Subject: Driverless tug and body carts

We equip car assembly lines and want to stop moving bodies by forklift. We need a low driverless tug and the wheeled cart that it tows, 100 sets a year, one tug and one cart each.

The load on the cart is up to 3,000 kg and the speed 45 m/min. Floors are level and indoors, with dips and ridges up to 5 mm. One charge must last an 8-hour shift, a quarter of it towing a full load. From full speed the train must stop within 0.6 m. ISO 3691-4 applies.

Space is tight. Coupled, the set may be 2,400 mm long and 1,500 mm wide; the tug alone may be 650 mm wide. With the cart it must turn on a 1,300 mm radius, measured at the tug's middle. Without the cart it must also move sideways. Our service lift takes 800 kg for the pair. If a tug dies, one person must be able to free it from the cart without tools.

Fixed interfaces:
- The load sits on two seats 1,300 mm apart and 511 mm above the floor, each with a 16 mm locating pin. A second pair of seats lies 1,250 mm further ahead, 954 mm apart and 465 mm high, each with a key 14 mm across the cart, 52 mm along it and 11 mm high.
- The route is a floor tape of square codes. The 48 V charging contacts are 20 mm high and 90 mm apart, astride the tape.
- Our standard touch panel needs a 123 x 99 mm cut-out.

We aim at 30,000 euros a set. You are a sheet-metal and machining shop, so please plan without press tools or injection moulds, and with two fitters on assembly.

The designer's answer:

**Where the tug goes, and what it must pull**

A tractor ahead of the cart would make the train well over 3 m long, against 2,400 mm allowed. So the tug has to work underneath the load, below seats 465 to 511 mm high.

It could lift the cart or tow it. Lifting would put 750 kg more on each of four drive wheels and would need a lifting gear for 3,000 kg. If the cart keeps the load on its own castors, the tug only has to pull. I take 3,720 kg for the whole train, 0.2 m/s² and 3% rolling drag: 3,720 x (0.2 + 0.29) = 1.8 kN. With a margin for gentle curves I design for 2.0 kN.

The price of towing is grip, because the cart adds no weight to the tug. Welded into the frame are 25 mm side plates and two solid sill bars of 90 x 70 x 740 mm, 37 kg each. The drive wheels are pressed down by springs and bear 4.6 kN, which gives 2.7 kN of grip at friction 0.6. The four corner castors keep about 1.2 kN. Without the sills that would fall to 0.5 kN, and the castors would lift under the pull.

**Turning with a cart, crabbing without one**

A fixed pair of wheels can't move sideways. Steered wheels can, but they need steering motors. I use two swivelling units, 1,100 mm apart, with two driven wheels each. A difference in wheel speed turns the unit, so there is no steering motor to buy. An encoder on each swivel reads the angle through 6:1 gearing. At 25° the tug turns on 550 / tan 25° = 1,180 mm.

Each 200 mm wheel has a 48 V, 750 W servo with a brake. With a 10:1 reducer and a 64:20 gear pair, the wheel gets 2.39 x 32 x 0.92 = 70 N m, and four wheels pull 2.8 kN. Two wheels alone would need 100 N m each. At 45 m/min the motor turns at about 2,300 rpm of its 3,000.

Motors in line with the wheels don't fit. Two of 230 mm and two 50 mm wheels take 560 mm, and the bay is 508 mm wide. So the motors lie beside the axle, one ahead and one behind, and the gear pair bridges the 84 mm offset. It runs in grease in a closed case. At rated torque the outer 6205 bearing sees about 5.2 kN if I add wheel and gear loads arithmetically. With its 14 kN rating that is about 4,500 hours.

Each axle beam rocks ±4° on a 20 mm pin and slides ±10 mm on four rods. Four springs of 21.5 N/mm, pressed in by 20 mm, load each unit with 1.7 kN. In a 5 mm dip a unit loses 430 N, which still leaves 2.5 kN of grip in all. On a 5 mm ridge it takes 430 N from the corner castors, which then keep 0.77 kN. The sleeves on the rods reach down to 55 mm above the floor, so that traction doesn't cock them. A bought crossed-roller ring carries the swivel. A unit pull of 1 kN at the floor puts about 250 N m on it, to be confirmed with its supplier.

**A pin that needn't hit a hole**

I allow the tug ±10 mm when it stops. A round hole for a 35 mm pin would then have to be 55 mm wide, and the cart would knock through 20 mm at every start. Instead the tug stops 90 mm short, raises the pin in the open and creeps ahead. A funnel 84 mm wide narrows to a 45 mm throat. The pin lifts a drop hook, which falls in behind it and leaves 5.5 mm of play. A fixed jaw takes the pull. The hook pivots below its tooth, so braking draws it shut.

The pin's strength load is 3.2 kN, the most that the wheels put down at friction 0.7. It acts 39 mm above the bush: 125 N m, or 30 MPa in the hardened pin. Two springs raise the pin, and a self-locking worm gearmotor with a 25 mm crank presses it down 50 mm. Its 20 N m give 800 N against 200 N of spring force plus drag.

One pin doesn't keep the cart straight. A 25 mm blade on the deck therefore runs in a 35 mm gap between a bar and two rollers under the cart. Pin and blade each have 5 mm of play a side, which lets the cart stand 16 mm off centre at the far castors. One that is turned fully inward still clears the tug by 18 mm.

**The cart**

Side beams are 60 x 80 x 4 tube, cross beams and rails 60 x 60 x 4, all S355. With the load centred between its seats, a quarter of it, 7.4 kN, stands on each post. The near beam is cut down to 30 mm under the posts and closed with a 10 mm pad. The post stands 160 mm outside the side beam's middle, so this section sees at most 1.2 kN m, about 130 MPa. The side beams reach about 120 MPa.

With the wheels trailing to the rear, the far pair carries 68% of the weight, 1,060 kg each. I buy 1,400 kg castors there and 1,000 kg ones at the near end.

**What 100 sets and 30,000 euros allow**

The price rules out tooling for a moulded cover. The skin is mostly 2 mm DC01, cut by laser, with bands rolled round the corners and panels folded on the brake. Frame plates are laser-cut S235 and are drilled in jigs. Drive-unit plates are laser-cut S355, with their bearing and pilot seats bored on the mill. The drive gears are hobbed from 16MnCr5 and case-hardened. Wheel treads are polyurethane, poured onto grooved hubs in a simple mould. The few cable guides and saddles are printed in nylon powder. Four equal gearmotors, two equal drive units and bought castors keep the part count down.

**Power, stops and cables**

Full towing takes about 820 W at the wheels. At 75% efficiency for a quarter of the shift, with empty running for the rest and 100 W of electronics, the average is about 510 W. That is 4.1 kWh in 8 hours, so I buy a 48 V, 100 Ah battery (4.8 kWh).

A laser scanner and a bumper guard the front, and there is a stop button at each end. The protective stop ramps down in 1 s. If the battery can't take the train's 1,050 J, a brake chopper does.

Motor cables rise through the hollow swivel. Between their two clamps lie 290 mm, so 90° of swivel twists them 310° a metre, of 360° allowed.

**Building and repairing it**

The frame is welded and painted first. The pin module and the two bench-built drive units go in from above, then the electrics, battery and deck. Both shells slide on from the ends and are shimmed, and the side panels and small hatches close the body. For service the tug is lifted, the motor cables are freed and four end bolts come out of a unit; carrier, motors and wheels then drop off together. With the wheels hanging, the springs still push with 4 x 21.5 x 10 = 860 N, and the parts weigh about 60 kg. That is some 1.5 kN, so a lift table for 300 kg goes with the first set; it bears the unit and lets it down.

**Check against the brief**

- Load 3,000 kg, 45 m/min: met by calculation for a centred load on a level floor, with 2.7 kN of grip for 2.0 kN; curves beyond 5° of swivel are to be taken at 0.2 m/s, and the buyer has yet to say whether the line allows that.
- Coupled size: met, about 2,180 x 1,350 mm of 2,400 x 1,500 with the castors at their worst.
- Tug width: met, 590 mm of 650.
- Turning radius: 1,180 mm by geometry; to be tested with a full load at 0.2 m/s and 1.5 kN.
- Sideways without the cart: met, by turning both units 90°.
- Mass: to be weighed. My budget was 655 kg for the pair; the pieces add up to about 717 kg, still under 800 kg.
- 5 mm dips and ridges: within the drive units' travel, but missed under pull: on a ridge the corner castors lift at 0.58 kN across the tug and at about 1.1 kN along it, since with the front unit on the ridge the front pair keeps only 0.22 of its 0.6 kN. Softer unit springs with the same preload, or more ballast, have to be worked out before release. The cart's castors have no springs, so their loads on such a floor are to be tested.
- 8-hour shift: to be tested; the reserve is about 15%.
- Stop within 0.6 m: 0.38 m of ramp plus reaction time; to be tested.
- Load seats and panel: met as given, 1,300 mm apart at 511 mm high and, 1,250 mm ahead, 954 mm apart at 465 mm, with their pins and keys; the cut-out is 123 x 99 mm.
- Code tape and charging contacts: met. A camera under the tug reads the tape, and two sprung pads, 90 mm apart with 8 mm of stroke, are pressed in 5 mm by the contacts.
- Freeing a dead tug: missed as yet. The hook lifts by hand through a window, and a buffer battery frees the brakes. The reach under a loaded cart is to be tried. So that nobody has to reach in there, a pull cable must lift the hook from the cart's edge and hold it up. Its run, the slack that lets the hook still fall by itself, and a handle that locks have to be worked out.
- ISO 3691-4: to be assessed; the guarding of the rear and the flanks is missed as yet.
- Two fitters for 100 sets a year: not shown; the hours per set are to be worked out.
- Price: not costed; parts and hours must be priced against the 30,000 euros before release. Bent sheet, laser-cut plate, repeated units and the missing steering motors serve it.

Three weak spots remain. The rear has no scanner, so the tug may only creep backward and sideways, at 0.3 m/s with the sounder on. Even so it could crush someone against a wall, so safety scanners must also cover the rear and both flanks; where they fit in the low body has to be worked out, and they add to the price. At 25° a 2 kN pull would have 0.85 kN across the tug, and I estimate that the castors on one side lift at 0.9 kN. The pull alone would leave only 6% against tipping, and at 45 m/min on the 1,180 mm radius the load, on swivel castors, would add 3,000 x 0.75² / 1.18 = 1.4 kN across the tug. So beyond 5° of swivel the controller must hold the train to 0.2 m/s and the pull to 1.5 kN. At 25° that puts 0.634 + 0.102 = 0.74 kN across the tug, 18% under the limit on a level floor; at 5° and full speed it is 0.44 kN. On a 5 mm ridge the limit falls to 0.9 x 0.77 / 1.2 = 0.58 kN, so at 25° the castors would lift. The train slows down from 1.5 m before the curve, and a quarter turn takes 9 s instead of 2.5 s. Rolling drag uses 1.1 kN of the 1.5 kN, which leaves 0.4 kN for starting and for castors that swing round. Whether that is enough is to be tested, and so is whether a single corner lifts sooner with the forward part of the pull. And the cable twist has little in reserve, so the cables need an endurance test in the swivel.

The model that follows has neither the scanners for the rear and flanks nor the hook's cable, its controller still allows 2 kN in curves, at any speed, and its springs and ballast don't yet keep the corner castors down on ridges. The set isn't released before all four are put right and the curves have been tested with a full load.

design.py (build123d, millimetres) builds the pieces and their assembly, and ends with product, the parts list, where each made piece names the folder of its shop programs. Its other words: bodies: what moves as one, the first standing still; joins: how the copies of a body hold; joints: a tree, each at 0 in the pose drawn; stops: copies that meet at the end of a range; couples: gears, screws, belts and cables; followers: pushed along until they touch; rolls: how it runs on the floor; springs: their two ends; cables: drawn only; order: each copy with the way it comes from, and how far; show: about six seconds of the product at work; along: threaded on before the wire is fixed; carries: the load of its use; yearly: how many are made in a year; spec: the ratings, loads, sizes and flows of such a product; drives: what moves each axis; tools: tool points with their payload. Part 1 of 5:

FILE: design.py
"""Under-ride towing AGV for 3,000 kg, coupled to its car-body cart. The origin lies on the floor under the middle of the tug; +y is ahead."""
import math

from build123d import *


# ---- Body
BODY_L, BODY_W, CORNER_R, DECK_Z, SKIRT_Z = 1620, 590, 90, 285, 30
WAIST_Z, WAIST_DEPTH, RIB_T = (100, 203), 12, 15
SKIN_T, HATCH_T, SEAM_Y, GAP, SHIM_T = 2, 3, 548, 1, 2
SHELL_L = BODY_L / 2 - SEAM_Y
VENT_LENGTHS, VENT_Z, VENT_PITCH, VENT_H, VENT_END = (63, 56, 48, 41, 33, 26), 275, 8, 3.5, 9
LIFT_Y, LIFT_Z, HOOK_OFFSET = (-402, 490), 250, 28
HATCH_W, END_HATCH_L, END_HATCH_Y, HATCH_JOINT_Y = 520, 160, 648, 362
END_HATCH_HOLES = [(x, y) for x in (-230, -98, 98, 230) for y in (-72, 72)] + [(-252, 0), (252, 0)]
MAIN_HATCH_Y = (-SEAM_Y + GAP, HATCH_JOINT_Y - GAP)
MID_HATCH_Y = (HATCH_JOINT_Y + GAP, SEAM_Y - GAP)
MID_HATCH_HOLES = [(x, y) for x in (-230, 0, 230) for y in (-84, 84)]
HATCH_LOCKS, FINGER_D, MAIN_FINGER, FRONT_FINGER = [(138, -427), (138, 230)], 45, (150, -381), (154, 16)
HOLD_DOWN, HOLD_DOWN_X, HOLD_DOWN_INSET, HOLD_DOWN_HOLES = (86, 40), 213, 23, [(-20, 0), (20, 0)]
MAIN_HOLD_DOWNS = [(x, y) for y in (MAIN_HATCH_Y[0] + HOLD_DOWN_INSET, MAIN_HATCH_Y[1] - HOLD_DOWN_INSET) for x in (-HOLD_DOWN_X, HOLD_DOWN_X)]
FRONT_HOLD_DOWNS = [(x, HOLD_DOWN_INSET - END_HATCH_L / 2) for x in (-HOLD_DOWN_X, HOLD_DOWN_X)]
FRONT_HATCH_HOLES = [(x, y) for x, y in END_HATCH_HOLES if y >= 0 or abs(x) < HOLD_DOWN_X]
GRIP_SLOT, LAMP_AT = (0, -58), (-230, -50)
SKIN_SCREW_Z, PANEL_SCREW_Y, SHELL_SCREW_Y = 150, (-480, -180, 180, 480), (575, 635)
MOUNT_X, MOUNT_Z, MOUNT_T, PORT_X, PORT_Z, PORT_D = 190, (122, 182), 6, 150, 160, 40  # console and nose fixings and cable ports

# ---- Console: on the door, x runs across, s up the slope from the hinge edge
CONSOLE_W, CONSOLE_TOP, DOOR_W, DOOR_H, DOOR_LEAN, DOOR_Y, DOOR_Z, DOOR_OPEN = 410, 245, 400, 166, 30, -906, 98, 110
SCREEN_AT, SCREEN, SCREEN_CUT = (35, 79), (141, 116), (123, 99)  # cut-out of a KTP400
STOP_AT, SELECTORS, DOOR_LOCKS, DOMES = (-83, 122), [(-99, 37), (-58, 37)], [(-155, 137), (155, 137)], [(-156, 75), (156, 75)]
BUTTON_HOLE, DOME_HOLES = 22.3, [(0, -34), (0, 34)]  # IEC 60947-5-1 mounting hole
HINGE_X, HINGE_HOLES, HINGE_AXIS, LEAF_HOLE_S, LEAF_HOLE_N = (-126, 126), (-29, 29), (-3.5, -1.5), 10, -18
SOCKET_AT, SOCKET_HOLES, SOCKET_BODY = (-828, 111), (-39, 39), (22, 66, 17)
# Nose with scanner and bumper
NOSE_L, NOSE_T, NOSE_Z, NOSE_BROW, NOSE_SLOPE, SCANNER_Y, BUMPER_Z = 150, 3, (40, 100), 90, 40, 85, 72
SCANNER_HOLES, BUMPER_HOLES, BUMPER_LEAD_X, NOSE_STOP = [(x, y) for x in (-50, 50) for y in (-35, 35)], (-150, 0, 150), -110, (120, 38)
ISOLATOR_AT, ISOLATOR_D, ISOLATOR_HOLES, ISOLATOR_STUDS = (-120, 40), 46, [(-31, 0), (31, 0)], [(-11, 0), (11, 0)]
ISOLATOR_L, STUD_L, COVER_T, COVER_L, COVER_NECK, BATTERY_LEAD_D = 36, 12, 2, 56, 8, 10

# ---- Frame
SIDE_T, SIDE_L, FRAME_Z, DECK_T = 25, 1320, 35, 8
FRAME_X = BODY_W / 2 - WAIST_DEPTH - SKIN_T - SHIM_T  # the shells slide on with play, which shims take up
BAY_X, FRAME_TOP = FRAME_X - SIDE_T, DECK_Z - HATCH_T - DECK_T
FLOOR_Z, FLOOR_T, FLOOR_L, BULKHEAD_Y, BULKHEAD_T, BELLY_T, BELLY_L = 120, 25, 760, 290, 20, 12, 316
BAY_Z = FLOOR_Z + FLOOR_T
SWEEP_R, NOTCH_X, NOTCH_DEPTH, DUCT_X = 240, 100, 35, BAY_X - 10
CLIP_D, CLIP_T, CLIP_REACH, CLIP_AT, CLIP_RISE, CORNER_CLIP_D, CORNER_CLIP_REACH = 18, 2, 16, (-11, 98), 20, 28, 21
POWER_CABLE, SIGNAL_CABLE, CABLE_SQUEEZE = (9, 4), (6, -6), 0.4  # diameter, and place across the clip
CABLE_GUARD, CABLE_GUARD_T, CABLE_GUARD_Y, CABLE_GUARD_Z, CABLE_GUARD_HOLES = (340, 40, 16), 1.5, 485, BAY_Z + 2, [(-120, 49), (120, 49)]
DECK_SCREWS = [(x, y) for x in (-270, 270) for y in (-620, -180, 0, 180, 620)]
SEAT, SILL = (35, 40, 25), (90, 740, 70)  # the cart puts no weight on the tug, so solid sills give it its grip
FAN_AT, FAN_HOLES = (-568, 228), [(-20, -20), (20, 20)]
SUPPORT_X, SUPPORT_Y, SUPPORT_H, SUPPORT_PLATE, SUPPORT_D, SUPPORT_TRAIL, CORNER_T, CORNER_LEG = 222, 735, 104, 64, 65, 25, 20, 60
SUPPORT_AT, SUPPORT_R = [(x, y) for y in (-SUPPORT_Y, SUPPORT_Y) for x in (-SUPPORT_X, SUPPORT_X)], SUPPORT_D / 2
SUPPORT_HOLES = [(x, y) for x in (-24, 24) for y in (-24, 24)]
BLADE, BLADE_TAPER, BLADE_AT, BLADE_FEET, BLADE_SEAT = (25, 340, 30), (55, 3), (-193.5, -70), (-90, 90), 17
BLADE_HOLES = [foot + y for foot in BLADE_FEET for y in (-14, 14)]

# ---- Drive units
UNIT_Y, WHEEL_R, WHEEL_W, TREAD_T = 550, 100, 50, 8
BRIDGE_Z, BRIDGE_T, BRIDGE_W, PILOT = 255, 15, 220, 2
BRIDGE_HOLES = [(x, y) for x in (-(BAY_X - SEAT[0] / 2), BAY_X - SEAT[0] / 2) for y in (-90, 90)]
RING_BORE, RING_SPLIT, RING_D, RING_H, RING_SHOULDERS, RING_SEAT = 80, 124, 165, 22, (114, 134), 5.4  # RU124X
RING_INNER_R, RING_OUTER_R, RING_BOLTS = 48.5, 74, 10
RING_Z = BRIDGE_Z + PILOT - RING_H
STEER_MODULE, DISC_TEETH, ENCODER_TEETH, DISC_H, DISC_SPIGOT, ENCODER_ANGLE = 1.5, 120, 20, 12, 76, 45
ENCODER_R, ENCODER_HOLES = STEER_MODULE * (DISC_TEETH + ENCODER_TEETH) / 2, [(0, -24), (0, 24)]
STOP_R, STOP_D, STOP_L, SWIVEL = 135, 12, 35, 90
STOP_ANGLE = SWIVEL + 2 * math.degrees(math.asin(STOP_D / 2 / STOP_R))
TOW_SWIVEL = 25  # the controller's limit while the cart is coupled
GUIDE_D, GUIDE_BEND, GUIDE_MOUTH, GUIDE_EAR_T, LINER_BORE, DISC_BORE, LINER_LIP = RING_SHOULDERS[1] - 0.6, 28, 41, 2.5, 56, 66, 4
SADDLE, SADDLE_Y, SADDLE_HOLES, SLACK_X, SLACK_Y = (84, 16, 8.5), 80, [(-34, 0), (34, 0)], 66, (62, 4)
TRAY, TRAY_T, CARRIER_Z, CARRIER_T, TRAVEL, ROCK = (170, 360), 12, 141, 15, 10, 4
TRAY_Z = RING_Z - DISC_H - TRAY_T
ROD_AT, ROD_D, ROD_SEAT, SLEEVE_D, SLEEVE_FLANGE, SLEEVE_BELOW = [(x, y) for x in (-60, 60) for y in (-155, 155)], 20, 4, 34, 3, 86
GUIDE_BUSH_D, GUIDE_BUSH_L, SLEEVE_ENDS = 23, 25, (-CARRIER_T - SLEEVE_BELOW, TRAY_Z - TRAVEL - CARRIER_Z - CARRIER_T)
ROD_Z, SPRING_Z = CARRIER_Z - SLEEVE_BELOW - TRAVEL, CARRIER_Z + CARRIER_T + SLEEVE_FLANGE
# The drive wheels bear 4.6 kN and grip with 2.7 kN at friction 0.6; the corner castors keep 1.2 kN and stay down to a pull of 2.9 kN along the tug and 0.9 kN across it.
# At TOW_SWIVEL the 2 kN pull has 0.85 kN across, and the tug turns on a radius of 1,180
UNIT_SPRING = dict(wire=5, outer=47, active_coils=4, free_length=72, fitted_length=TRAY_Z - SPRING_Z)
BEAM, BEAM_HALF, NECK, NECK_L, BEAM_BOLTS = 70, 118, 46, 76, 37.5
ROCK_D, BUSH_D, LUG_T, LUG_W, LUG_Y, LUG_HOLES = 20, 26, 15, 60, 24, (-20, 20)
CARRIER_HOLES = [(x, side * (LUG_Y + LUG_T / 2)) for side in (-1, 1) for x in LUG_HOLES]
# Along each axle, from the middle of the unit
SHAFT_D, BEARING_D, BEARING_W, BEARING_Z, COLLAR, REGISTER = 25, 52, 15, (61, 106), 6, 3
PLATE_T, CASE_T, LID_T, CASE_R, CASE_NOSE_R, CASE_WALL = 12, 20, 5, 80, 48, 12
CASE_Z, BEARING_END, GEAR_SPACER_L = BEAM_HALF + PLATE_T, BEARING_Z[1] + BEARING_W, 3
GEAR_Z, LID_Z = BEARING_END + GEAR_SPACER_L, CASE_Z + CASE_T
WHEEL_Z, HUB_L, WASHER_T, RIM_GROOVE, RIM_GROOVES = LID_Z + LID_T + 2, 35, 5, (4, 2), (10, 23, 36)
MODULE, GEAR_TEETH, PINION_TEETH, GEAR_FACE, PINION_FACE, BACKLASH, MOTOR_DIP, REDUCTION = 2, 64, 20, 16, 18, 0.12, 15, 10
CENTRES, PINION_Z = MODULE * (GEAR_TEETH + PINION_TEETH) / 2, CASE_Z + 1
SEAL_BORE, SEAL_D, PINION_BORE, REDUCER_SPIGOT, REDUCER_BOLTS = 40, 52, 16, 60, 35
KEY, KEY_Z, KEY_SEAT, PINION_KEY, PINION_KEY_L = (8, 7, 63), 156, 4, 5, 20  # DIN 6885 A
PINION_HUB_D, PINION_HUB_L, PINION_RECESS_D = 28, 9, 24
PINION_L = PINION_HUB_L + PINION_FACE
PINION_GRIP = PINION_L - WASHER_T  # the end screw clamps this length against the shoulder of the reducer's shaft
CASE_HOLES = [((CASE_R - CASE_WALL / 2) * math.cos(math.radians(a)), (CASE_R - CASE_WALL / 2) * math.sin(math.radians(a))) for a in range(80, 281, 50)] + [(CENTRES + 40, 0)]

# ---- Tow pin
PIN_Y, PIN_D, PIN_TOP, PIN_CHAMFER, THROW, FOLLOWER_D = 240, 35, 339, 2, 25, 19
BLOCK, BLOCK_H, PIN_BUSH_D, PIN_COLLAR_D, WIPER_D, WIPER_Z = 100, 62, 42, 54, 45, 276  # the lowered pin stays in the wiper's lip
BLOCK_Z, FOOT_Z, FOOT_T, PIN_BASE_Z, PIN_BASE_T = FRAME_TOP - BLOCK_H, 170, 12, 44, 6
CRANK_Z, CRANK_T, CRANK_X, MOTOR_PLATE_T, SENSOR_PLATE_T = FOOT_Z + FOOT_T + FOLLOWER_D / 2 - THROW, 12, -49, 8, 4
PIN_RODS, PIN_ROD_D, PIN_ROD_SEAT = [(0, -36), (0, 36)], 12, 20
BLOCK_BOLTS, BLOCK_SCREWS, WORM_BOLTS = [(x, z) for x in (-36, 36) for z in (13, 49)], [(-15, 31), (15, 31)], 24
WORM_BOX, CRANK_BORE, CRANK_KEY = 72, 14, 5  # DIN 6885 A
SENSOR_Z = (FOOT_Z + FOOT_T / 2, FOOT_Z + FOOT_T / 2 - 2 * THROW)
CART_SENSOR, CART_SENSOR_RISE, CART_SENSOR_HOLES = (31, 20, 11), 50, [(-12.7, -7), (12.7, -7)]
CART_SENSOR_X = BLOCK / 2 + SENSOR_PLATE_T + CART_SENSOR[2] / 2
PIN_SPRING = dict(wire=2, outer=20, active_coils=24, free_length=155, fitted_length=FOOT_Z - PIN_BASE_Z - PIN_BASE_T)

# ---- Electrics
BATTERY, BATTERY_Y, BATTERY_EARS = (320, 300, 220), 30, [(x, y) for x in (-143, 143) for y in (-163, 163)]
DRIVE_AT, DRIVE, DRIVE_HOLES = [(x, y) for y in (-55, 105) for x in (214, -214)], (38, 130, 82), [(0, -71), (0, 71)]
DRIVE_PLUGS = [21 * (n - 2.5) for n in range(6)]
CONTACTOR_AT, CONTACTOR_HOLES = [(-195, 206), (-195, 265), (-195, -156)], [(-31, 0), (31, 0)]
PRECHARGE_AT, PRECHARGE, PRECHARGE_HOLES = (-141, 249), (28, 52, 40), [(0, -32), (0, 32)]
CHOPPER_AT, CHOPPER, BUFFER_AT, BUFFER, CORNER_UNIT_HOLES = (-188, -340), (70, 44, 85), (188, -340), (70, 44, 100), [(-41, 0), (41, 0)]  # behind the rear bulkhead, clear of the sweep
BOARD, BOARD_AT, BOARD_HOLES, SPACER_H = (100, 74, 1.6), (178, 247), [(x, y) for x in (-45, 45) for y in (-32, 32)], 10
RAIL_Y, RAIL_L, RAIL_H, RAIL_HOLES = -218, 460, 7.5, (-212, -5, 212)
# Rail units: x, width, length, height
PLC, SAFETY_RELAY, RADIO, CONVERTER = (133, 140, 100, 75), (39, 45, 100, 78), (-2, 35, 110, 78), (-46, 40, 120, 78)
FUSE, BREAKER, BUS = (-77, 18, 84, 70), (-114, 54, 84, 70), (-175, 64, 70, 50)
PIN_DRIVE, SOCKET_FUSE = (216, 22.5, 100, 78), (-218, 18, 84, 70)
DUCT, DUCT_HOLES, CAMERA_Y, CAMERA_HOLES = (19, 480, 60), (-200, 200), -260, [(-42, 0), (42, 0)]
CHARGE_Y, CHARGE_HOLES, CHARGE_POLES, CHARGE_LEAD_Y, PAD_Z, PAD_STROKE, CAMERA_PORT = -162, [(-85, 0), (85, 0)], [(-45, 0), (45, 0)], -148, 15, 8, (120, -160)  # between the wheel tracks, astride the tape
BATTERY_POSTS, BATTERY_PLUG, BATTERY_WELL, BATTERY_Z = [(-70, -110), (-110, -110)], (-145, -110), 32, FRAME_Z + BELLY_T

# ---- Cart
CART_Y, CART_L, TRACK, BEAM_Z, SIDE_BEAM, TUBE, WALL, TUBE_R, CAP_T, SIDE_CAP_T, CAP_ROUND = -1030, 1780, 980, 265, (60, 80), 60, 4, 6, 4, 6, 4
CROSS_Z = BEAM_Z + SIDE_BEAM[1]
NEAR_Y, NEAR_L, NEAR_STEP, STEP_H, STEP_T, PAD_T, FAR_L = -530, 1350, 512, 30, 20, 10, 1140
FAR_Y = CART_Y + CART_L - TUBE / 2
RAIL_X, END_PLATE, END_HOLES = 222, (124, 8), [(x, z) for x in (-47, 47) for z in (-14, 14)]
CART_RAIL_Y, CART_RAIL_L = (NEAR_Y + FAR_Y) / 2, FAR_Y - NEAR_Y - TUBE - 2 * (END_PLATE[1] + SHIM_T)
JACK_OFFSET, JACK_Y, JACK_LUG, JACK_TRAVEL = 79, 15, (28, 40, 12), 3
CATCH, CATCH_T, CATCH_PLATE, CATCH_BOLTS, CATCH_BOLT_Z = (120, 44), 4, (150, 8), (-38, 38), 12
CATCH_HALF = RAIL_X - TUBE / 2 - CATCH_PLATE[1] - SHIM_T
SOCKET_PLATE, SOCKET_REAR, SOCKET_W, CATCH_CLEAR = (136, 120, 15), -50, 60, 15  # y is measured from the coupled pin
FUNNEL_W, FUNNEL_L, THROAT_W = 84, 44, 45  # the throat gives the pin the same side play as the guide gives the blade
SOCKET_BOLTS = [(x, y) for x in (-54, 54) for y in (-28, 28)]
# Jaw and drop hook; z is measured from the channel's underside
JAW_Y, JAW_L, JAW_WALL, JAW_H = PIN_D / 2 + GAP, 40, 10, CROSS_Z - SOCKET_PLATE[2] - DECK_Z - CATCH_CLEAR
HOOK_T, HOOK_PIVOT, HOOK_EYE, HOOK_PIN_D, HOOK_LIFT, HOOK_WINDOW = 20, (43, -29), 11, 12, 20, (40, 100, 10)
HOOK_FACE_Y, HOOK_DEPTH, HOOK_LAND, HOOK_RAMP, HOOK_THROAT, HOOK_ARM = -22, 22, 3, 40, 3, 14
ROLLER_X, ROLLER_Y, ROLLER_D, ROLLER_H, ROLLER_Z, ROLLER_HEAD, ROLLER_FLATS, BRACKET_T = -140, (-170, 30), 72, 18, 298, 7, 24, 10
BRACKET_Z = CROSS_Z - BRACKET_T
GUIDE_BAR, GUIDE_X, GUIDE_Y, GUIDE_BOLT_X, GUIDE_BOLT_Y, EAR_T, GUIDE_SPACER_L = (25, 40), -223.5, (-562, 660), -178, (-306, 525), 12, 15
GUIDE_BEVELS = (12, 45), (3, 12)  # depth and length at each end, toward the blade and away from it
POST_X, POST_D, POST_H, POST_SPIGOT, COLLAR_H, TIP_D, TIP_H, COLLAR_SCREW = 650, 40, 98, 24, 16, 16, 18, (-14, 0)
FOOT_PLATE, FOOT_PLATE_X, FOOT_BOLT_X = (150, 54, 12), 599, (550, 608)
FOOT_PLATE_Z = CROSS_Z + STEP_H + PAD_T
REST, REST_X, REST_HOLES, REST_PLATE_T, RIDGE, REST_BOLT_SEAT = (186, 60, 50), 477, (-72, 72), 10, (14, 52, 11), 32
INSERT_D, THREAD_BUSH_L = 14, 14  # crush tubes and thread bushes in the beams
ID_PLATE, ID_Y, ID_HOLES = (190, 46, 1), 190, (-88, 88)
CASTOR_Y, CASTOR_H, CASTOR_R, TRAIL, CASTOR_PLATE = (-1004, 700), 245, 100, 60, (110, 135, 10)
CASTOR_HOLES = [(x, y) for x in (-37.5, 37.5) for y in (-52.5, 52.5)]  # EN 12532 plate, holes 105 x 75
FORK_X, STRAP_T, GUARD_T, GUARD_Z, GUARD_H, GUARD_L, GUARD_CORNER, GUARD_SCREW_Y = 33, 4, 3, 17, 30, 95, 14, 8
GUARD_X = FORK_X + STRAP_T + GUARD_T

# ---- Fits and threads
LIGHT_PRESS, PRESS, FIRM_PRESS, BUSH_PRESS, SEAL_PRESS, RUN, SLIP, WELD_GAP, LEAD_IN = 0.016, 0.03, 0.05, 0.07, 0.2, 0.05, 0.02, 0.3, 0.5
BUSH_CLOSE = 0.05  # a bronze bush's bore closes by this as it is pressed in
PITCH = {3: 0.5, 4: 0.7, 5: 0.8, 6: 1, 8: 1.25, 10: 1.5, 12: 1.75, 16: 2}
CORE = {3: 2.5, 4: 3.3, 5: 4.2, 6: 5, 8: 6.8, 10: 8.5, 12: 10.2, 16: 14}
CLEAR = {3: 3.4, 4: 4.5, 5: 5.5, 6: 6.6, 8: 9, 10: 11, 12: 13, 16: 17.5}
FLATS = {3: 5.5, 4: 7, 5: 8, 6: 10, 8: 13, 10: 16, 12: 18, 16: 24}
CUT = Mode.SUBTRACT
LOW = (Align.CENTER, Align.CENTER, Align.MIN)


# ======== Features
def half_section(*points):
    """A face in the XZ plane through (radius, z) points, to revolve."""
    return Face(Wire.make_polygon([(r, 0, z) for r, z in points]))


def lathe(*points, mode=Mode.ADD):
    add(Solid.revolve(half_section(*points), 360, Axis.Z), mode=mode)


def round_bar(d, z0, z1, mode=Mode.ADD):
    add(Solid.make_cylinder(d / 2, z1 - z0, Plane.XY.offset(z0)), mode=mode)


def slab(x0, x1, y0, y1, z0, z1, mode=Mode.ADD):
    add(Solid.make_box(x1 - x0, y1 - y0, z1 - z0, Plane((x0, y0, z0))), mode=mode)


def pad(width, length, radius):
    """A rectangle with round corners, to extrude."""
    face = Face.make_rect(width, length)
    return face.fillet_2d(radius, face.vertices())


def hexagon(flats, z=0):
    return Face(Wire.make_polygon([(*polar(flats / math.sqrt(3), a), z) for a in range(0, 360, 60)]))


def polar(radius, angle):
    return radius * math.cos(math.radians(angle)), radius * math.sin(math.radians(angle))


def bolt_circle(radius, count, start=0):
    return [polar(radius, start + k * 360 / count) for k in range(count)]


def on(plane, points):
    """Places on a face; holes go in against its normal."""
    return Locations(*[plane.location * Pos(*p) for p in points])


def hole(d, depth):
    round_bar(d, -depth, 0, CUT)


def seat_bore(d, depth):
    """A bore with a lead-in."""
    lathe((0, 0), (d / 2 + LEAD_IN, 0), (d / 2, -LEAD_IN), (d / 2, -depth), (0, -depth), mode=CUT)


def tapped(d, thread):
    """A blind thread, drilled three pitches deeper."""
    core, depth = CORE[d] / 2, thread + 3 * PITCH[d]
    lathe((0, 0), (d / 2, 0), (d / 2, -thread), (core, -thread), (core, -depth), (0, -depth - 0.6 * core), mode=CUT)


def countersunk(d, depth):
    """For an ISO 10642 head."""
    head, bore = 1.12 * d, CLEAR[d] / 2
    lathe((0, 0), (head, 0), (bore, bore - head), (bore, -depth), (0, -depth), mode=CUT)


def folded(points, thickness, radius):
    """The section of a folded sheet in the XY plane; the metal lies left of the line through the points."""
    line = [Vector(*p) for p in points]
    ways = [(b - a).normalized() for a, b in zip(line, line[1:])]
    lefts = [Vector(-w.Y, w.X) for w in (ways[0], *ways, ways[-1])]
    other = [p + (a + b) * (thickness / (1 + a.dot(b))) for p, a, b in zip(line, lefts, lefts[1:])]
    face = Face(Wire.make_polygon(line + other[::-1]))
    for p, q, a, b in zip(line[1:], other[1:], ways, ways[1:]):
        outer, inner = (p, q) if a.cross(b).Z > 0 else (q, p)
        for corner, r in ((outer, radius + thickness), (inner, radius)):
            face = face.fillet_2d(r, [face.vertices().sort_by_distance(corner)[0]])
    return face


def involute_wheel(module, teeth, z=0):
    """A 20 degree spur gear with a tooth on +x."""
    pitch, pressure = module * teeth / 2, math.radians(20)
    base, root, tip = pitch * math.cos(pressure), pitch - 1.25 * module, pitch + module
    roll = lambda r: math.tan(math.acos(min(base / r, 1))) - math.acos(min(base / r, 1))
    half = lambda r: math.degrees((math.pi * module / 2 - BACKLASH) / (2 * pitch) + roll(pitch) - roll(r))
    start, edges = max(base, root), []
    for k in range(teeth):
        spot = lambda r, side, turn=k: (*polar(r, 360 * turn / teeth + side * half(r)), z)
        for side in (-1, 1):
            edges.append(Edge.make_three_point_arc(spot(start, side), spot((start + tip) / 2, side), spot(tip, side)))
            if start > root:
                edges.append(Edge.make_line(spot(root, side), spot(start, side)))
        edges += [Edge.make_three_point_arc(spot(tip, -1), spot(tip, 0), spot(tip, 1)), Edge.make_line(spot(root, 1), spot(root, -1, k + 1))]
    return Face(Wire(edges))


def raise_up(face, amount, mode=Mode.ADD):
    extrude(face, amount, dir=(0, 0, 1), mode=mode)


def boss(face, amount):
    """An extrusion at each of the current places."""
    add(Solid.extrude(face, (0, 0, amount)))


def keyway(bore, width, depth, z0, z1):
    slab(0, bore / 2 + depth, -width / 2, width / 2, z0, z1, CUT)


def tube_section(width, height):
    with BuildSketch() as section:
        RectangleRounded(width, height, TUBE_R)
        RectangleRounded(width - 2 * WALL, height - 2 * WALL, TUBE_R - WALL, mode=CUT)
    return section.sketch


def sleeve_section(bore, outside, length, lead=0.5):
    return (bore / 2 + lead, 0), (outside / 2 - lead, 0), (outside / 2, lead), (outside / 2, length - lead), (outside / 2 - lead, length), (bore / 2 + lead, length), (bore / 2, length - lead), (bore / 2, lead)


def top(z):
    return Plane.XY.offset(z)


def under(z=0):
    """A face that looks down; its y is reversed."""
    return Plane((0, 0, z), (1, 0, 0), (0, 0, -1))


def flipped(points):
    return [(x, -y) for x, y in points]


def moved(centres, points):
    return [(cx + x, cy + y) for cx, cy in centres for x, y in points]


def door_point(s, n):
    """(y, z) of the place s up the door and n out of it."""
    lean = math.radians(DOOR_LEAN)
    return DOOR_Y + s * math.sin(lean) - n * math.cos(lean), DOOR_Z + s * math.cos(lean) + n * math.sin(lean)


# ======== Frame
def make_right_side_plate():
    """x runs along the tug, y up from the lower edge, z outward."""
    height = FRAME_TOP - FRAME_Z
    with BuildPart() as plate:
        with BuildSketch():
            Rectangle(SIDE_L, height, align=(Align.CENTER, Align.MIN))
            with Locations((FAN_AT[0], FAN_AT[1] - FRAME_Z)):
                Circle(22, mode=CUT)
        extrude(amount=SIDE_T)
        with on(top(SIDE_T), [(y, SKIN_SCREW_Z - FRAME_Z) for y in (*PANEL_SCREW_Y, *SHELL_SCREW_Y, *(-y for y in SHELL_SCREW_Y))]):
            tapped(6, 14)
        with on(top(SIDE_T), [(y, LIFT_Z - FRAME_Z) for y in LIFT_Y]):  # M16, for screw-in lifting pins
            hole(16, SIDE_T)
        with on(under(), flipped(moved([(FAN_AT[0], FAN_AT[1] - FRAME_Z)], FAN_HOLES) + moved([(way * CABLE_GUARD_Y, CABLE_GUARD_Z - FRAME_Z) for way in (-1, 1)], CABLE_GUARD_HOLES))):
            tapped(4, 12)
        with on(Plane((0, height, 0), (1, 0, 0), (0, 1, 0)), [(y, BAY_X - x) for x, y in DECK_SCREWS if x > 0]):
            tapped(8, 19)
    return plate.part


def make_left_side_plate():
    with BuildPart() as plate:
        add(make_right_side_plate())
        mirror(about=Plane.XY, mode=Mode.REPLACE)
    return plate.part


def foot_screw_places():
    return moved(DRIVE_AT, DRIVE_HOLES) + moved(CONTACTOR_AT, CONTACTOR_HOLES) + moved([PRECHARGE_AT], PRECHARGE_HOLES) + moved([CHOPPER_AT, BUFFER_AT], CORNER_UNIT_HOLES)


def make_floor_plate():
    with BuildPart() as plate:
        with BuildSketch():
            Rectangle(2 * BAY_X, FLOOR_L)
            with Locations((0, -UNIT_Y), (0, UNIT_Y)):
                Circle(SWEEP_R, mode=CUT)
            with Locations((0, BATTERY_Y)):
                RectangleRounded(BATTERY[0] + 4, BATTERY[1] + 4, 4, mode=CUT)
            with Locations((-10, BULKHEAD_Y - 65)):  # well for the pin module
                RectangleRounded(226, 130, 4, mode=CUT)
            with Locations(*moved([(0, CHARGE_LEAD_Y)], CHARGE_POLES)):
                Circle(8, mode=CUT)
            with Locations(CAMERA_PORT):
                Circle(13, mode=CUT)
        extrude(amount=FLOOR_T)
        with on(top(FLOOR_T), moved([(0, BATTERY_Y)], BATTERY_EARS)):
            tapped(8, 15)
        with on(top(FLOOR_T), foot_screw_places() + [(x, RAIL_Y) for x in RAIL_HOLES] + [(x, y) for x in (-DUCT_X, DUCT_X) for y in DUCT_HOLES]):
            tapped(4, 11)
        with on(top(FLOOR_T), moved([BOARD_AT], BOARD_HOLES)):
            tapped(3, 8)
        with on(under(), flipped(moved([(0, CHARGE_Y)], CHARGE_HOLES))):
            tapped(6, 12)
        with on(under(), flipped(moved([(0, CAMERA_Y)], CAMERA_HOLES))):
            tapped(4, 11)
    return plate.part


def make_belly_plate():
    with BuildPart() as plate:
        Box(2 * BAY_X, BELLY_L, BELLY_T, align=LOW)
    return plate.part


def make_sill_bar():
    with BuildPart() as bar:
        Box(*SILL, align=LOW)
    return bar.part


def make_corner_bracket():
    """It holds a support castor beyond the drive unit's sweep; the origin lies on the castor's swivel."""
    inset, reach = BODY_W / 2 - FRAME_X, SUPPORT_PLATE / 2 + 6
    wall, end = BAY_X - SUPPORT_X, SIDE_L / 2 - SUPPORT_Y  # the side plate's inner face and its end
    with BuildPart() as plate:
        with BuildSketch():
            Polygon((-reach, reach), (-reach, end - CORNER_LEG), (wall, end - CORNER_LEG), (wall, end), (2 * reach, end), (2 * reach, reach), align=None)
            with Locations((-SUPPORT_X, -SUPPORT_Y)):
                RectangleRounded(2 * FRAME_X, BODY_L - 2 * inset, CORNER_R - inset, mode=Mode.INTERSECT)
            with Locations((-SUPPORT_X, UNIT_Y - SUPPORT_Y)):
                Circle(SWEEP_R, mode=CUT)
        extrude(amount=CORNER_T / 2, both=True)
        with on(top(CORNER_T / 2), SUPPORT_HOLES):
            hole(6, CORNER_T)
        with Locations(top(CORNER_T / 2)):
            hole(5, CORNER_T)
    return plate.part


def make_cable_guard():
    """It keeps the long runs off the wheels. x runs along the wall, y up, z into the bay."""
    length, height, depth = CABLE_GUARD
    with BuildPart() as guard:
        extrude(Plane.YZ * folded([(0, GAP), (0, depth), (height, depth), (height, 0), (height + 15, 0)], CABLE_GUARD_T, CABLE_GUARD_T), length / 2, both=True)
        with on(top(CABLE_GUARD_T), CABLE_GUARD_HOLES):
            hole(CLEAR[4], CABLE_GUARD_T)
    return guard.part


def make_bulkhead():
    height = FRAME_TOP - BAY_Z
    with BuildPart() as plate:
        with BuildSketch():
            Rectangle(2 * BAY_X, height, align=(Align.CENTER, Align.MIN))
            with Locations((-NOTCH_X, height), (NOTCH_X, height)):  # motor cables
                RectangleRounded(70, 2 * NOTCH_DEPTH, 10, mode=CUT)
            with Locations((-BAY_X, 0), (BAY_X, 0)):  # long runs
                RectangleRounded(48, 100, 8, mode=CUT)
        extrude(amount=BULKHEAD_T)
        with on(top(BULKHEAD_T), [(x, BLOCK_Z - BAY_Z + z) for x, z in BLOCK_BOLTS]):
            hole(CLEAR[10], BULKHEAD_T)
        with on(Plane((0, height - NOTCH_DEPTH, BULKHEAD_T / 2), (1, 0, 0), (0, 1, 0)), [(side * (NOTCH_X - CLIP_REACH), 0) for side in (-1, 1)]):
            tapped(5, 10)
    return plate.part


def make_bridge_seat():
    with BuildPart() as seat:
        Box(*SEAT, align=LOW)
        with Locations((0, 0, SEAT[2])):
            hole(10, SEAT[2])
    return seat.part


def hatch_screw_places():
    return moved([(0, -END_HATCH_Y)], END_HATCH_HOLES) + moved([(0, END_HATCH_Y)], FRONT_HATCH_HOLES) + moved([(0, sum(MID_HATCH_Y) / 2)], MID_HATCH_HOLES)


def make_deck_frame():
    ledge = 15
    opening = HATCH_W - 2 * ledge
    with BuildPart() as deck:
        with BuildSketch():
            RectangleRounded(BODY_W - 2 * (WAIST_DEPTH + SKIN_T), BODY_L - 2 * (WAIST_DEPTH + SKIN_T), CORNER_R - WAIST_DEPTH - SKIN_T)
            with Locations((0, -END_HATCH_Y), (0, END_HATCH_Y)):
                RectangleRounded(opening, END_HATCH_L - 2 * ledge, 10, mode=CUT)
            with Locations((0, sum(MID_HATCH_Y) / 2)):
                RectangleRounded(opening, MID_HATCH_Y[1] - MID_HATCH_Y[0] - 2 * ledge, 10, mode=CUT)
            rear, front = MAIN_HATCH_Y[0] + ledge, MAIN_HATCH_Y[1] - ledge
            with Locations((0, (rear + front) / 2)):
                RectangleRounded(opening, front - rear, 10, mode=CUT)
            with Locations(*[(BLADE_AT[0] + BLADE[0], BLADE_AT[1] + y) for y in BLADE_FEET]):  # tongues for the blade, which comes off to free the left drives
                RectangleRounded(100, 56, 10, align=(Align.MAX, Align.CENTER))
            with Locations(*[(x, y) for x, y in moved(DRIVE_AT, DRIVE_HOLES) if x < 0 and abs(y - BLADE_AT[1] - BLADE_FEET[1]) < 28]):  # for a driver
                Circle(4.5, mode=CUT)
            with Locations(*[(x + 20, y) for x, y in HATCH_LOCKS]):  # tongues for the lock cams
                RectangleRounded(100, 22, 5, align=(Align.MIN, Align.CENTER))
        extrude(amount=DECK_T)
        with on(top(DECK_T), DECK_SCREWS):
            countersunk(8, DECK_T)
        with on(top(DECK_T), hatch_screw_places()):
            hole(4, DECK_T)
        with on(top(DECK_T), [(BLADE_AT[0], BLADE_AT[1] + y) for y in BLADE_HOLES]):
            hole(8, DECK_T)
    return deck.part


def make_guide_blade():
    (width, length, height), (taper, tip) = BLADE, BLADE_TAPER
    with BuildPart() as blade:
        with BuildSketch():
            side = [(tip / 2, -length / 2), (width / 2, taper - length / 2), (width / 2, length / 2 - taper), (tip / 2, length / 2)]
            Polygon(*side, *[(-x, -y) for x, y in side], align=None)
        extrude(amount=height)
        with on(top(height), [(0, y) for y in BLADE_HOLES]):
            hole(CLEAR[8], height)
            hole(15, height - BLADE_SEAT)
    return blade.part


# ======== Skin: the shell pieces have their origin on the end wall, with +y toward the seam
def shell_plan(inset):
    """The end of the body in plan, as far as the seam."""
    with BuildSketch() as plan:
        with Locations((0, SHELL_L)):
            RectangleRounded(BODY_W - 2 * inset, 2 * (SHELL_L - inset), CORNER_R - inset)
            Rectangle(BODY_W + 2, 2 * SHELL_L, align=(Align.CENTER, Align.MIN), mode=CUT)
    return plan.sketch


def band(inset, height):
    raise_up(shell_plan(inset), height)
    raise_up(shell_plan(inset + SKIN_T), height, CUT)


def make_skirt_band():
    with BuildPart() as skirt:
        band(0, WAIST_Z[0] - RIB_T - SKIRT_Z)
    return skirt.part


def make_waist_band():
    with BuildPart() as waist:
        band(WAIST_DEPTH, WAIST_Z[1] - WAIST_Z[0])
        with BuildSketch(Plane.XZ):
            with Locations(*[(x, PORT_Z - WAIST_Z[0]) for x in (-PORT_X, PORT_X)]):
                Circle(PORT_D / 2)
            with Locations(*[(x, z - WAIST_Z[0]) for x in (-MOUNT_X, MOUNT_X) for z in MOUNT_Z]):
                Circle(CLEAR[6] / 2)
        extrude(amount=-2 * WAIST_DEPTH, mode=CUT)
        with BuildSketch(Plane.YZ):
            with Locations(*[(BODY_L / 2 - y, SKIN_SCREW_Z - WAIST_Z[0]) for y in SHELL_SCREW_Y]):
                SlotCenterToCenter(3, CLEAR[6], rotation=90)
        extrude(amount=BODY_W, both=True, mode=CUT)
    return waist.part


def make_front_top_band():
    with BuildPart() as upper:
        band(0, DECK_Z - WAIST_Z[1] - RIB_T)
    return upper.part


def make_rear_top_band():
    with BuildPart() as upper:
        add(make_front_top_band())
        with BuildSketch(Plane.YZ):
            for k, length in enumerate(VENT_LENGTHS):
                with Locations((SHELL_L - VENT_END - length / 2, VENT_Z - k * VENT_PITCH - WAIST_Z[1] - RIB_T)):
                    SlotOverall(length, VENT_H)
        extrude(amount=BODY_W, both=True, mode=CUT)
    return upper.part


RIB_HOLES = [(x * side, y) for side in (-1, 1) for x, y in ((120, 24), (200, 24), (271, 130))]  # hold the rib for milling


def make_waist_rib(bevelled=True):
    """The flank of the waist; its opening passes over the side plates and the support castors."""
    reach = SUPPORT_PLATE / 2 + 3
    with BuildPart() as rib:
        raise_up(shell_plan(0), RIB_T)
        if bevelled:
            chamfer([e for e in rib.edges().group_by(Axis.Z)[-1] if e.center().Y < SHELL_L - 1], WAIST_DEPTH)
        with BuildSketch():
            with Locations((0, BODY_L / 2 - UNIT_Y)):
                Circle(SWEEP_R)
            with Locations((0, (BODY_L - SIDE_L) / 2 - SHIM_T)):
                Rectangle(2 * (FRAME_X + SHIM_T), SHELL_L, align=(Align.CENTER, Align.MIN))
            with Locations((0, BODY_L / 2 - SUPPORT_Y - reach)):
                RectangleRounded(2 * (SUPPORT_X + reach), SHELL_L, 10, align=(Align.CENTER, Align.MIN))
            with Locations(*RIB_HOLES):
                Circle(CLEAR[6] / 2)
        extrude(amount=RIB_T, mode=CUT)
    return rib.part


def make_deck_rim():
    with BuildPart() as rim:
        with BuildSketch():
            add(shell_plan(SKIN_T))
            with Locations((0, BODY_L / 2 - END_HATCH_Y)):
                Rectangle(HATCH_W + 2 * GAP, END_HATCH_L + 2 * GAP, mode=CUT)
        extrude(amount=HATCH_T)
    return rim.part


def make_shell_shim():
    with BuildPart() as shim:
        raise_up(pad(100, 40, 3), SHIM_T)  # its thickness is picked to suit the frame as welded
        with on(top(SHIM_T), [(y - sum(SHELL_SCREW_Y) / 2, 0) for y in SHELL_SCREW_Y]):
            hole(CLEAR[8], SHIM_T)
    return shim.part


def make_right_side_panel():
    """x runs outward from the outer face, z up from the skirt's edge."""
    low, high, height = WAIST_Z[0] - SKIRT_Z, WAIST_Z[1] - SKIRT_Z, DECK_Z - SKIRT_Z
    line = [(0, 0), (0, low - WAIST_DEPTH), (-WAIST_DEPTH - SHIM_T, low + SHIM_T), (-WAIST_DEPTH - SHIM_T, high - SHIM_T), (0, high + WAIST_DEPTH), (0, height), ((HATCH_W - BODY_W) / 2 + GAP, height)]
    with BuildPart() as panel:
        extrude(Plane.XZ * folded(line, SKIN_T, SKIN_T), SEAM_Y - GAP, both=True)
        with BuildSketch(Plane.YZ):
            with Locations(*[(y, SKIN_SCREW_Z - SKIRT_Z) for y in PANEL_SCREW_Y]):
                Circle(CLEAR[6] / 2)
            for y in LIFT_Y:  # hole for a lifting pin, and a hook-shaped slot beside it
                with Locations((y, LIFT_Z - SKIRT_Z)):
                    Circle(9)
                with Locations((y + math.copysign(HOOK_OFFSET, y), LIFT_Z - SKIRT_Z)):
                    SlotArc(Wire([Edge.make_three_point_arc((6, 10), (-4, 12), (0, 0)), Edge.make_tangent_arc((0, 0), (1, -0.5), (-9, -13))]), 3)
        extrude(amount=-2 * WAIST_DEPTH, mode=CUT)
    return panel.part


def make_left_side_panel():
    with BuildPart() as panel:
        add(make_right_side_panel())
        mirror(about=Plane.YZ, mode=Mode.REPLACE)
    return panel.part


def make_rear_hatch():
    with BuildPart() as hatch:
        with BuildSketch():
            RectangleRounded(HATCH_W, END_HATCH_L, 2)
            with Locations(GRIP_SLOT):
                RectangleRounded(44, 18, 2, mode=CUT)
            with Locations(LAMP_AT):
                Circle(6, mode=CUT)
        extrude(amount=HATCH_T)
        with on(top(HATCH_T), END_HATCH_HOLES):
            countersunk(4, HATCH_T)
    return hatch.part


def make_front_hatch():
    with BuildPart() as hatch:
        with BuildSketch():
            RectangleRounded(HATCH_W, END_HATCH_L, 2)
            with Locations(FRONT_FINGER):
                Circle(FINGER_D / 2, mode=CUT)
        extrude(amount=HATCH_T)
        with on(top(HATCH_T), FRONT_HATCH_HOLES):
            countersunk(4, HATCH_T)
        with on(top(HATCH_T), moved(FRONT_HOLD_DOWNS, HOLD_DOWN_HOLES)):
            hole(4, HATCH_T)
    return hatch.part


def make_middle_hatch():
    with BuildPart() as hatch:
        raise_up(pad(HATCH_W, MID_HATCH_Y[1] - MID_HATCH_Y[0], 2), HATCH_T)
        with on(top(HATCH_T), MID_HATCH_HOLES):
            countersunk(4, HATCH_T)
    return hatch.part


def make_main_hatch():
    with BuildPart() as hatch:
        with BuildSketch():
            with Locations((0, sum(MAIN_HATCH_Y) / 2)):
                RectangleRounded(HATCH_W, MAIN_HATCH_Y[1] - MAIN_HATCH_Y[0], 2)
            with Locations(BLADE_AT):
                RectangleRounded(BLADE[0] + 2 * GAP, BLADE[1] + 2 * GAP, 2, mode=CUT)
            for places, d in (([MAIN_FINGER], FINGER_D), (HATCH_LOCKS, BUTTON_HOLE), ([(0, PIN_Y)], PIN_COLLAR_D + 2 * GAP)):
                with Locations(*places):
                    Circle(d / 2, mode=CUT)
            with Locations((CART_SENSOR_X, PIN_Y)):  # window of the cart sensor
                SlotOverall(26, 10, rotation=90, mode=CUT)
        extrude(amount=HATCH_T)
        with on(top(HATCH_T), moved(MAIN_HOLD_DOWNS, HOLD_DOWN_HOLES)):  # the corner plates are screwed to the hatch alone, so the two locks free it
            hole(4, HATCH_T)
    return hatch.part


def make_hold_down_plate():
    with BuildPart() as plate:
        with BuildSketch():
            Rectangle(*HOLD_DOWN)
            fillet(vertices().group_by(Axis.Y)[-1], 10)
        extrude(amount=HATCH_T)
        with on(top(HATCH_T), HOLD_DOWN_HOLES):
            countersunk(4, HATCH_T)
    return plate.part


# ======== Console and nose: the cheeks have x along the tug from the end wall, and y up from the floor
def waist_edge(way):
    """Down the end wall, into the waist and out again."""
    return [(0, WAIST_Z[1] + WAIST_DEPTH), (way * WAIST_DEPTH, WAIST_Z[1]), (way * WAIST_DEPTH, WAIST_Z[0]), (0, WAIST_Z[0] - WAIST_DEPTH)]


def wall_point(s, n):
    y, z = door_point(s, n)
    return y + BODY_L / 2, z


BROW_S = (CONSOLE_TOP - door_point(0, -SKIN_T)[1]) / math.cos(math.radians(DOOR_LEAN))
CHIN_N = wall_point(0, 0)[0] / math.cos(math.radians(DOOR_LEAN))


def make_console_cheek():
    chin = CHIN_N - SKIN_T * math.tan(math.radians(DOOR_LEAN))
    with BuildPart() as cheek:
        with BuildSketch():
            Polygon(wall_point(-SKIN_T, chin), *waist_edge(1)[::-1], (0, CONSOLE_TOP), wall_point(BROW_S, -SKIN_T), wall_point(-SKIN_T, -SKIN_T), align=None)
            with Locations((SOCKET_AT[0] + BODY_L / 2, SOCKET_AT[1])):
                RectangleRounded(18, 58, 2, mode=CUT)
        extrude(amount=SKIN_T)
        with on(top(SKIN_T), [(SOCKET_AT[0] + BODY_L / 2, SOCKET_AT[1] + z) for z in SOCKET_HOLES]):
            hole(CLEAR[3], SKIN_T)
    return cheek.part


def make_console_top():
    line = [(0, CONSOLE_TOP), wall_point(BROW_S, -SKIN_T), wall_point(DOOR_LOCKS[0][1] + 18, -SKIN_T)]
    with BuildPart() as brow:
        extrude(Plane.YZ * folded(line, SKIN_T, SKIN_T), CONSOLE_W / 2 - SKIN_T, both=True)
    return brow.part


def make_console_bottom():
    """y runs out of the door's face, z down."""
    with BuildPart() as chin:
        slab(SKIN_T - CONSOLE_W / 2, CONSOLE_W / 2 - SKIN_T, CHIN_N, -7, 0, SKIN_T)
        with on(top(SKIN_T), [(x + dx, LEAF_HOLE_N) for x in HINGE_X for dx in HINGE_HOLES]):
            hole(CLEAR[4], SKIN_T)
    return chin.part


def make_mount_tab():
    with BuildPart() as tab:
        slab(-10, CONSOLE_W / 2 - SKIN_T - MOUNT_X, -45, 45, 0, MOUNT_T)
        with on(top(MOUNT_T), [(0, z - sum(MOUNT_Z) / 2) for z in MOUNT_Z]):
            hole(6, MOUNT_T)
    return tab.part

def make_door():
    with BuildPart() as door:
        with BuildSketch():
            RectangleRounded(DOOR_W, DOOR_H, 2, align=(Align.CENTER, Align.MIN))
            with Locations(SCREEN_AT):
                Rectangle(*SCREEN_CUT, mode=CUT)
            for places, d in (([STOP_AT, *SELECTORS, *DOOR_LOCKS], BUTTON_HOLE), (DOMES, 16), ([(x + dx, LEAF_HOLE_S) for x in HINGE_X for dx in HINGE_HOLES] + moved(DOMES, DOME_HOLES), CLEAR[4])):
                with Locations(*places):
                    Circle(d / 2, mode=CUT)
        extrude(amount=SKIN_T)
    return door.part


NOSE_LIP = (NOSE_L, CONSOLE_TOP - (NOSE_L - NOSE_BROW) * math.tan(math.radians(NOSE_SLOPE)))
NOSE_FACE = Plane((0, NOSE_BROW, CONSOLE_TOP), (1, 0, 0), (0, *polar(1, 90 - NOSE_SLOPE)))


def make_nose_cheek():
    with BuildPart() as cheek:
        with BuildSketch():
            scan_gap = [(NOSE_L, NOSE_Z[1]), (40, NOSE_Z[1] + 10), (40, NOSE_LIP[1] - 25), (NOSE_L, NOSE_LIP[1] - 15)]
            Polygon((0, NOSE_Z[0]), (NOSE_L, NOSE_Z[0]), *scan_gap, NOSE_LIP, (NOSE_BROW, CONSOLE_TOP), (0, CONSOLE_TOP), *waist_edge(-1), align=None)
        extrude(amount=SKIN_T)
    return cheek.part


def make_nose_tray():
    with BuildPart() as tray:
        extrude(Plane.YZ * folded([(0, NOSE_Z[0]), (NOSE_L, NOSE_Z[0]), (NOSE_L, NOSE_Z[1])], NOSE_T, NOSE_T), CONSOLE_W / 2 - SKIN_T, both=True)
        with on(top(NOSE_Z[0] + NOSE_T), moved([(0, SCANNER_Y)], SCANNER_HOLES)):
            hole(CLEAR[5], NOSE_T)
        with on(Plane.XZ.offset(NOSE_T - NOSE_L), [(x, BUMPER_Z) for x in BUMPER_HOLES]):
            hole(CLEAR[5], NOSE_T)
        with on(Plane.XZ.offset(NOSE_T - NOSE_L), [(BUMPER_LEAD_X, BUMPER_Z)]):
            hole(12, NOSE_T)
    return tray.part


def make_nose_hood():
    with BuildPart() as hood:
        extrude(Plane.YZ * folded([NOSE_LIP, (NOSE_BROW, CONSOLE_TOP), (0, CONSOLE_TOP)], SKIN_T, SKIN_T), CONSOLE_W / 2 - SKIN_T, both=True)
        with on(NOSE_FACE, [NOSE_STOP]):
            hole(BUTTON_HOLE, SKIN_T)
        with on(NOSE_FACE, [ISOLATOR_AT]):
            hole(ISOLATOR_D + GAP, SKIN_T)
        with on(NOSE_FACE, moved([ISOLATOR_AT], ISOLATOR_HOLES)):
            hole(CLEAR[4], SKIN_T)
    return hood.part


# ======== Drive unit: swivel and suspension
INNER_BOLTS, OUTER_BOLTS = bolt_circle(RING_INNER_R, RING_BOLTS), bolt_circle(RING_OUTER_R, RING_BOLTS)


def make_bridge():
    with BuildPart() as bridge:
        with BuildSketch():
            RectangleRounded(2 * (BAY_X - GAP), BRIDGE_W, 10)
            Circle(RING_SHOULDERS[1] / 2, mode=CUT)
            with Locations(polar(ENCODER_R, ENCODER_ANGLE)):
                Circle(18.2, mode=CUT)
        extrude(amount=BRIDGE_T)
        with Locations(under()):
            seat_bore(RING_D, PILOT)
        with on(top(BRIDGE_T), OUTER_BOLTS):
            hole(5, BRIDGE_T)
        with on(top(BRIDGE_T), BRIDGE_HOLES):
            countersunk(10, BRIDGE_T)
        with on(top(BRIDGE_T), [polar(STOP_R, -90 + side * STOP_ANGLE) for side in (-1, 1)]):
            hole(STOP_D - PRESS, BRIDGE_T)
        with on(top(BRIDGE_T).rotated((0, 0, ENCODER_ANGLE)), moved([(ENCODER_R, 0)], ENCODER_HOLES)):
            tapped(3, 8)
        with on(top(BRIDGE_T), moved([(0, SADDLE_Y)], SADDLE_HOLES)):
            hole(4, BRIDGE_T)
    return bridge.part


def make_cable_guide():
    """A bell mouth that covers the edge of the bridge's bore. z = 0 is the bridge's top; it stands on the outer race, and the saddle's screws hold its ears."""
    rim, crest, depth = GUIDE_D / 2, RING_SPLIT / 2, BRIDGE_T - PILOT
    sweep = math.degrees(math.asin((crest - GUIDE_MOUTH) / GUIDE_BEND))
    bell = [Vector(crest, -GUIDE_BEND) + Vector(polar(GUIDE_BEND, 90 + a)) for a in (0, sweep / 2, sweep)]
    with BuildPart() as guide:
        with BuildSketch(Plane.XZ):
            with BuildLine():
                ThreePointArc(*bell)
                Polyline(bell[2], (GUIDE_MOUTH, GAP - depth), (GUIDE_MOUTH + 3, GAP - depth), (crest - 8, -4), (rim - 2.5, -3), (rim - 2.5, -depth), (rim, -depth), (rim, 0), bell[0])
            make_face()
        revolve(axis=Axis.Z)
        with BuildSketch():
            with Locations(*[(x, SADDLE_Y + SADDLE[1] / 2) for x, _ in SADDLE_HOLES]):
                RectangleRounded(SADDLE[1], SADDLE_Y - SADDLE[1], 3, align=(Align.CENTER, Align.MAX))
            Circle(crest, mode=CUT)
        extrude(amount=GUIDE_EAR_T)
        with on(top(GUIDE_EAR_T), moved([(0, SADDLE_Y)], SADDLE_HOLES)):
            hole(CLEAR[4], GUIDE_EAR_T)
    return guide.part


def make_cable_saddle():
    """It presses the unit's four cables on the bridge, so that they lie still under the deck. z = 0 lies on the guide's ears."""
    with BuildPart() as saddle:
        raise_up(pad(*SADDLE[:2], 3), SADDLE[2])
        with BuildSketch(Plane.XZ):
            for d, across in (POWER_CABLE, SIGNAL_CABLE):
                with Locations(*[(side * (CLIP_AT[0] + across), d - CABLE_SQUEEZE - GUIDE_EAR_T) for side in (-1, 1)]):
                    RectangleRounded(d, 2 * d, d / 2 - CABLE_SQUEEZE, align=(Align.CENTER, Align.MAX))
        extrude(amount=SADDLE[1], both=True, mode=CUT)
        with on(top(SADDLE[2]), SADDLE_HOLES):
            countersunk(4, SADDLE[2])
    return saddle.part


def make_cable_liner():
    """It lines steering disc and tray; z = 0 is the face of its collar."""
    bore, seat, collar, length = LINER_BORE / 2, (DISC_BORE + BUSH_PRESS) / 2, RING_BORE / 2 - 2, REGISTER + DISC_H + TRAY_T
    with BuildPart() as liner:
        lathe((bore + 3, -length), (seat - 1, -length), (seat, 3 - length), (seat, 0), (collar, 0), (collar, LINER_LIP), (bore + 4, LINER_LIP), (bore, LINER_LIP - 7), (bore, 5 - length))
    return liner.part


def make_steering_disc():
    with BuildPart() as disc:
        raise_up(involute_wheel(STEER_MODULE, DISC_TEETH), DISC_H - 2)
        round_bar(RING_SHOULDERS[0], 0, DISC_H)
        lathe(*[(r, z + DISC_H - 1) for r, z in sleeve_section(60, RING_BORE - SLIP, REGISTER + 1)])
        lathe(*[(r, z - REGISTER) for r, z in sleeve_section(60, DISC_SPIGOT - RUN, REGISTER + 1)])
        round_bar(DISC_BORE, -REGISTER, DISC_H + REGISTER, CUT)
        with on(top(DISC_H), INNER_BOLTS):
            hole(CLEAR[5], DISC_H)
    return disc.part


def make_encoder_pinion():
    with BuildPart() as pinion:
        raise_up(involute_wheel(STEER_MODULE, ENCODER_TEETH), 7)
        round_bar(18, 0, 14)
        round_bar(6, 0, 14, CUT)
        with on(Plane.YZ.offset(9), [(0, 10.5)]):
            hole(3, 9)
    return pinion.part


def make_tray():
    with BuildPart() as tray:
        raise_up(pad(*TRAY, 25), TRAY_T)
        with Locations(top(TRAY_T)):
            seat_bore(DISC_SPIGOT, TRAY_T)
        with on(top(TRAY_T), INNER_BOLTS):
            hole(CLEAR[5], TRAY_T)
        with on(under(), ROD_AT):
            hole(CLEAR[12], TRAY_T)
            hole(ROD_D, ROD_SEAT)
        with on(top(TRAY_T), [(0, -STOP_R)]):
            hole(STOP_D - PRESS, TRAY_T)
    return tray.part
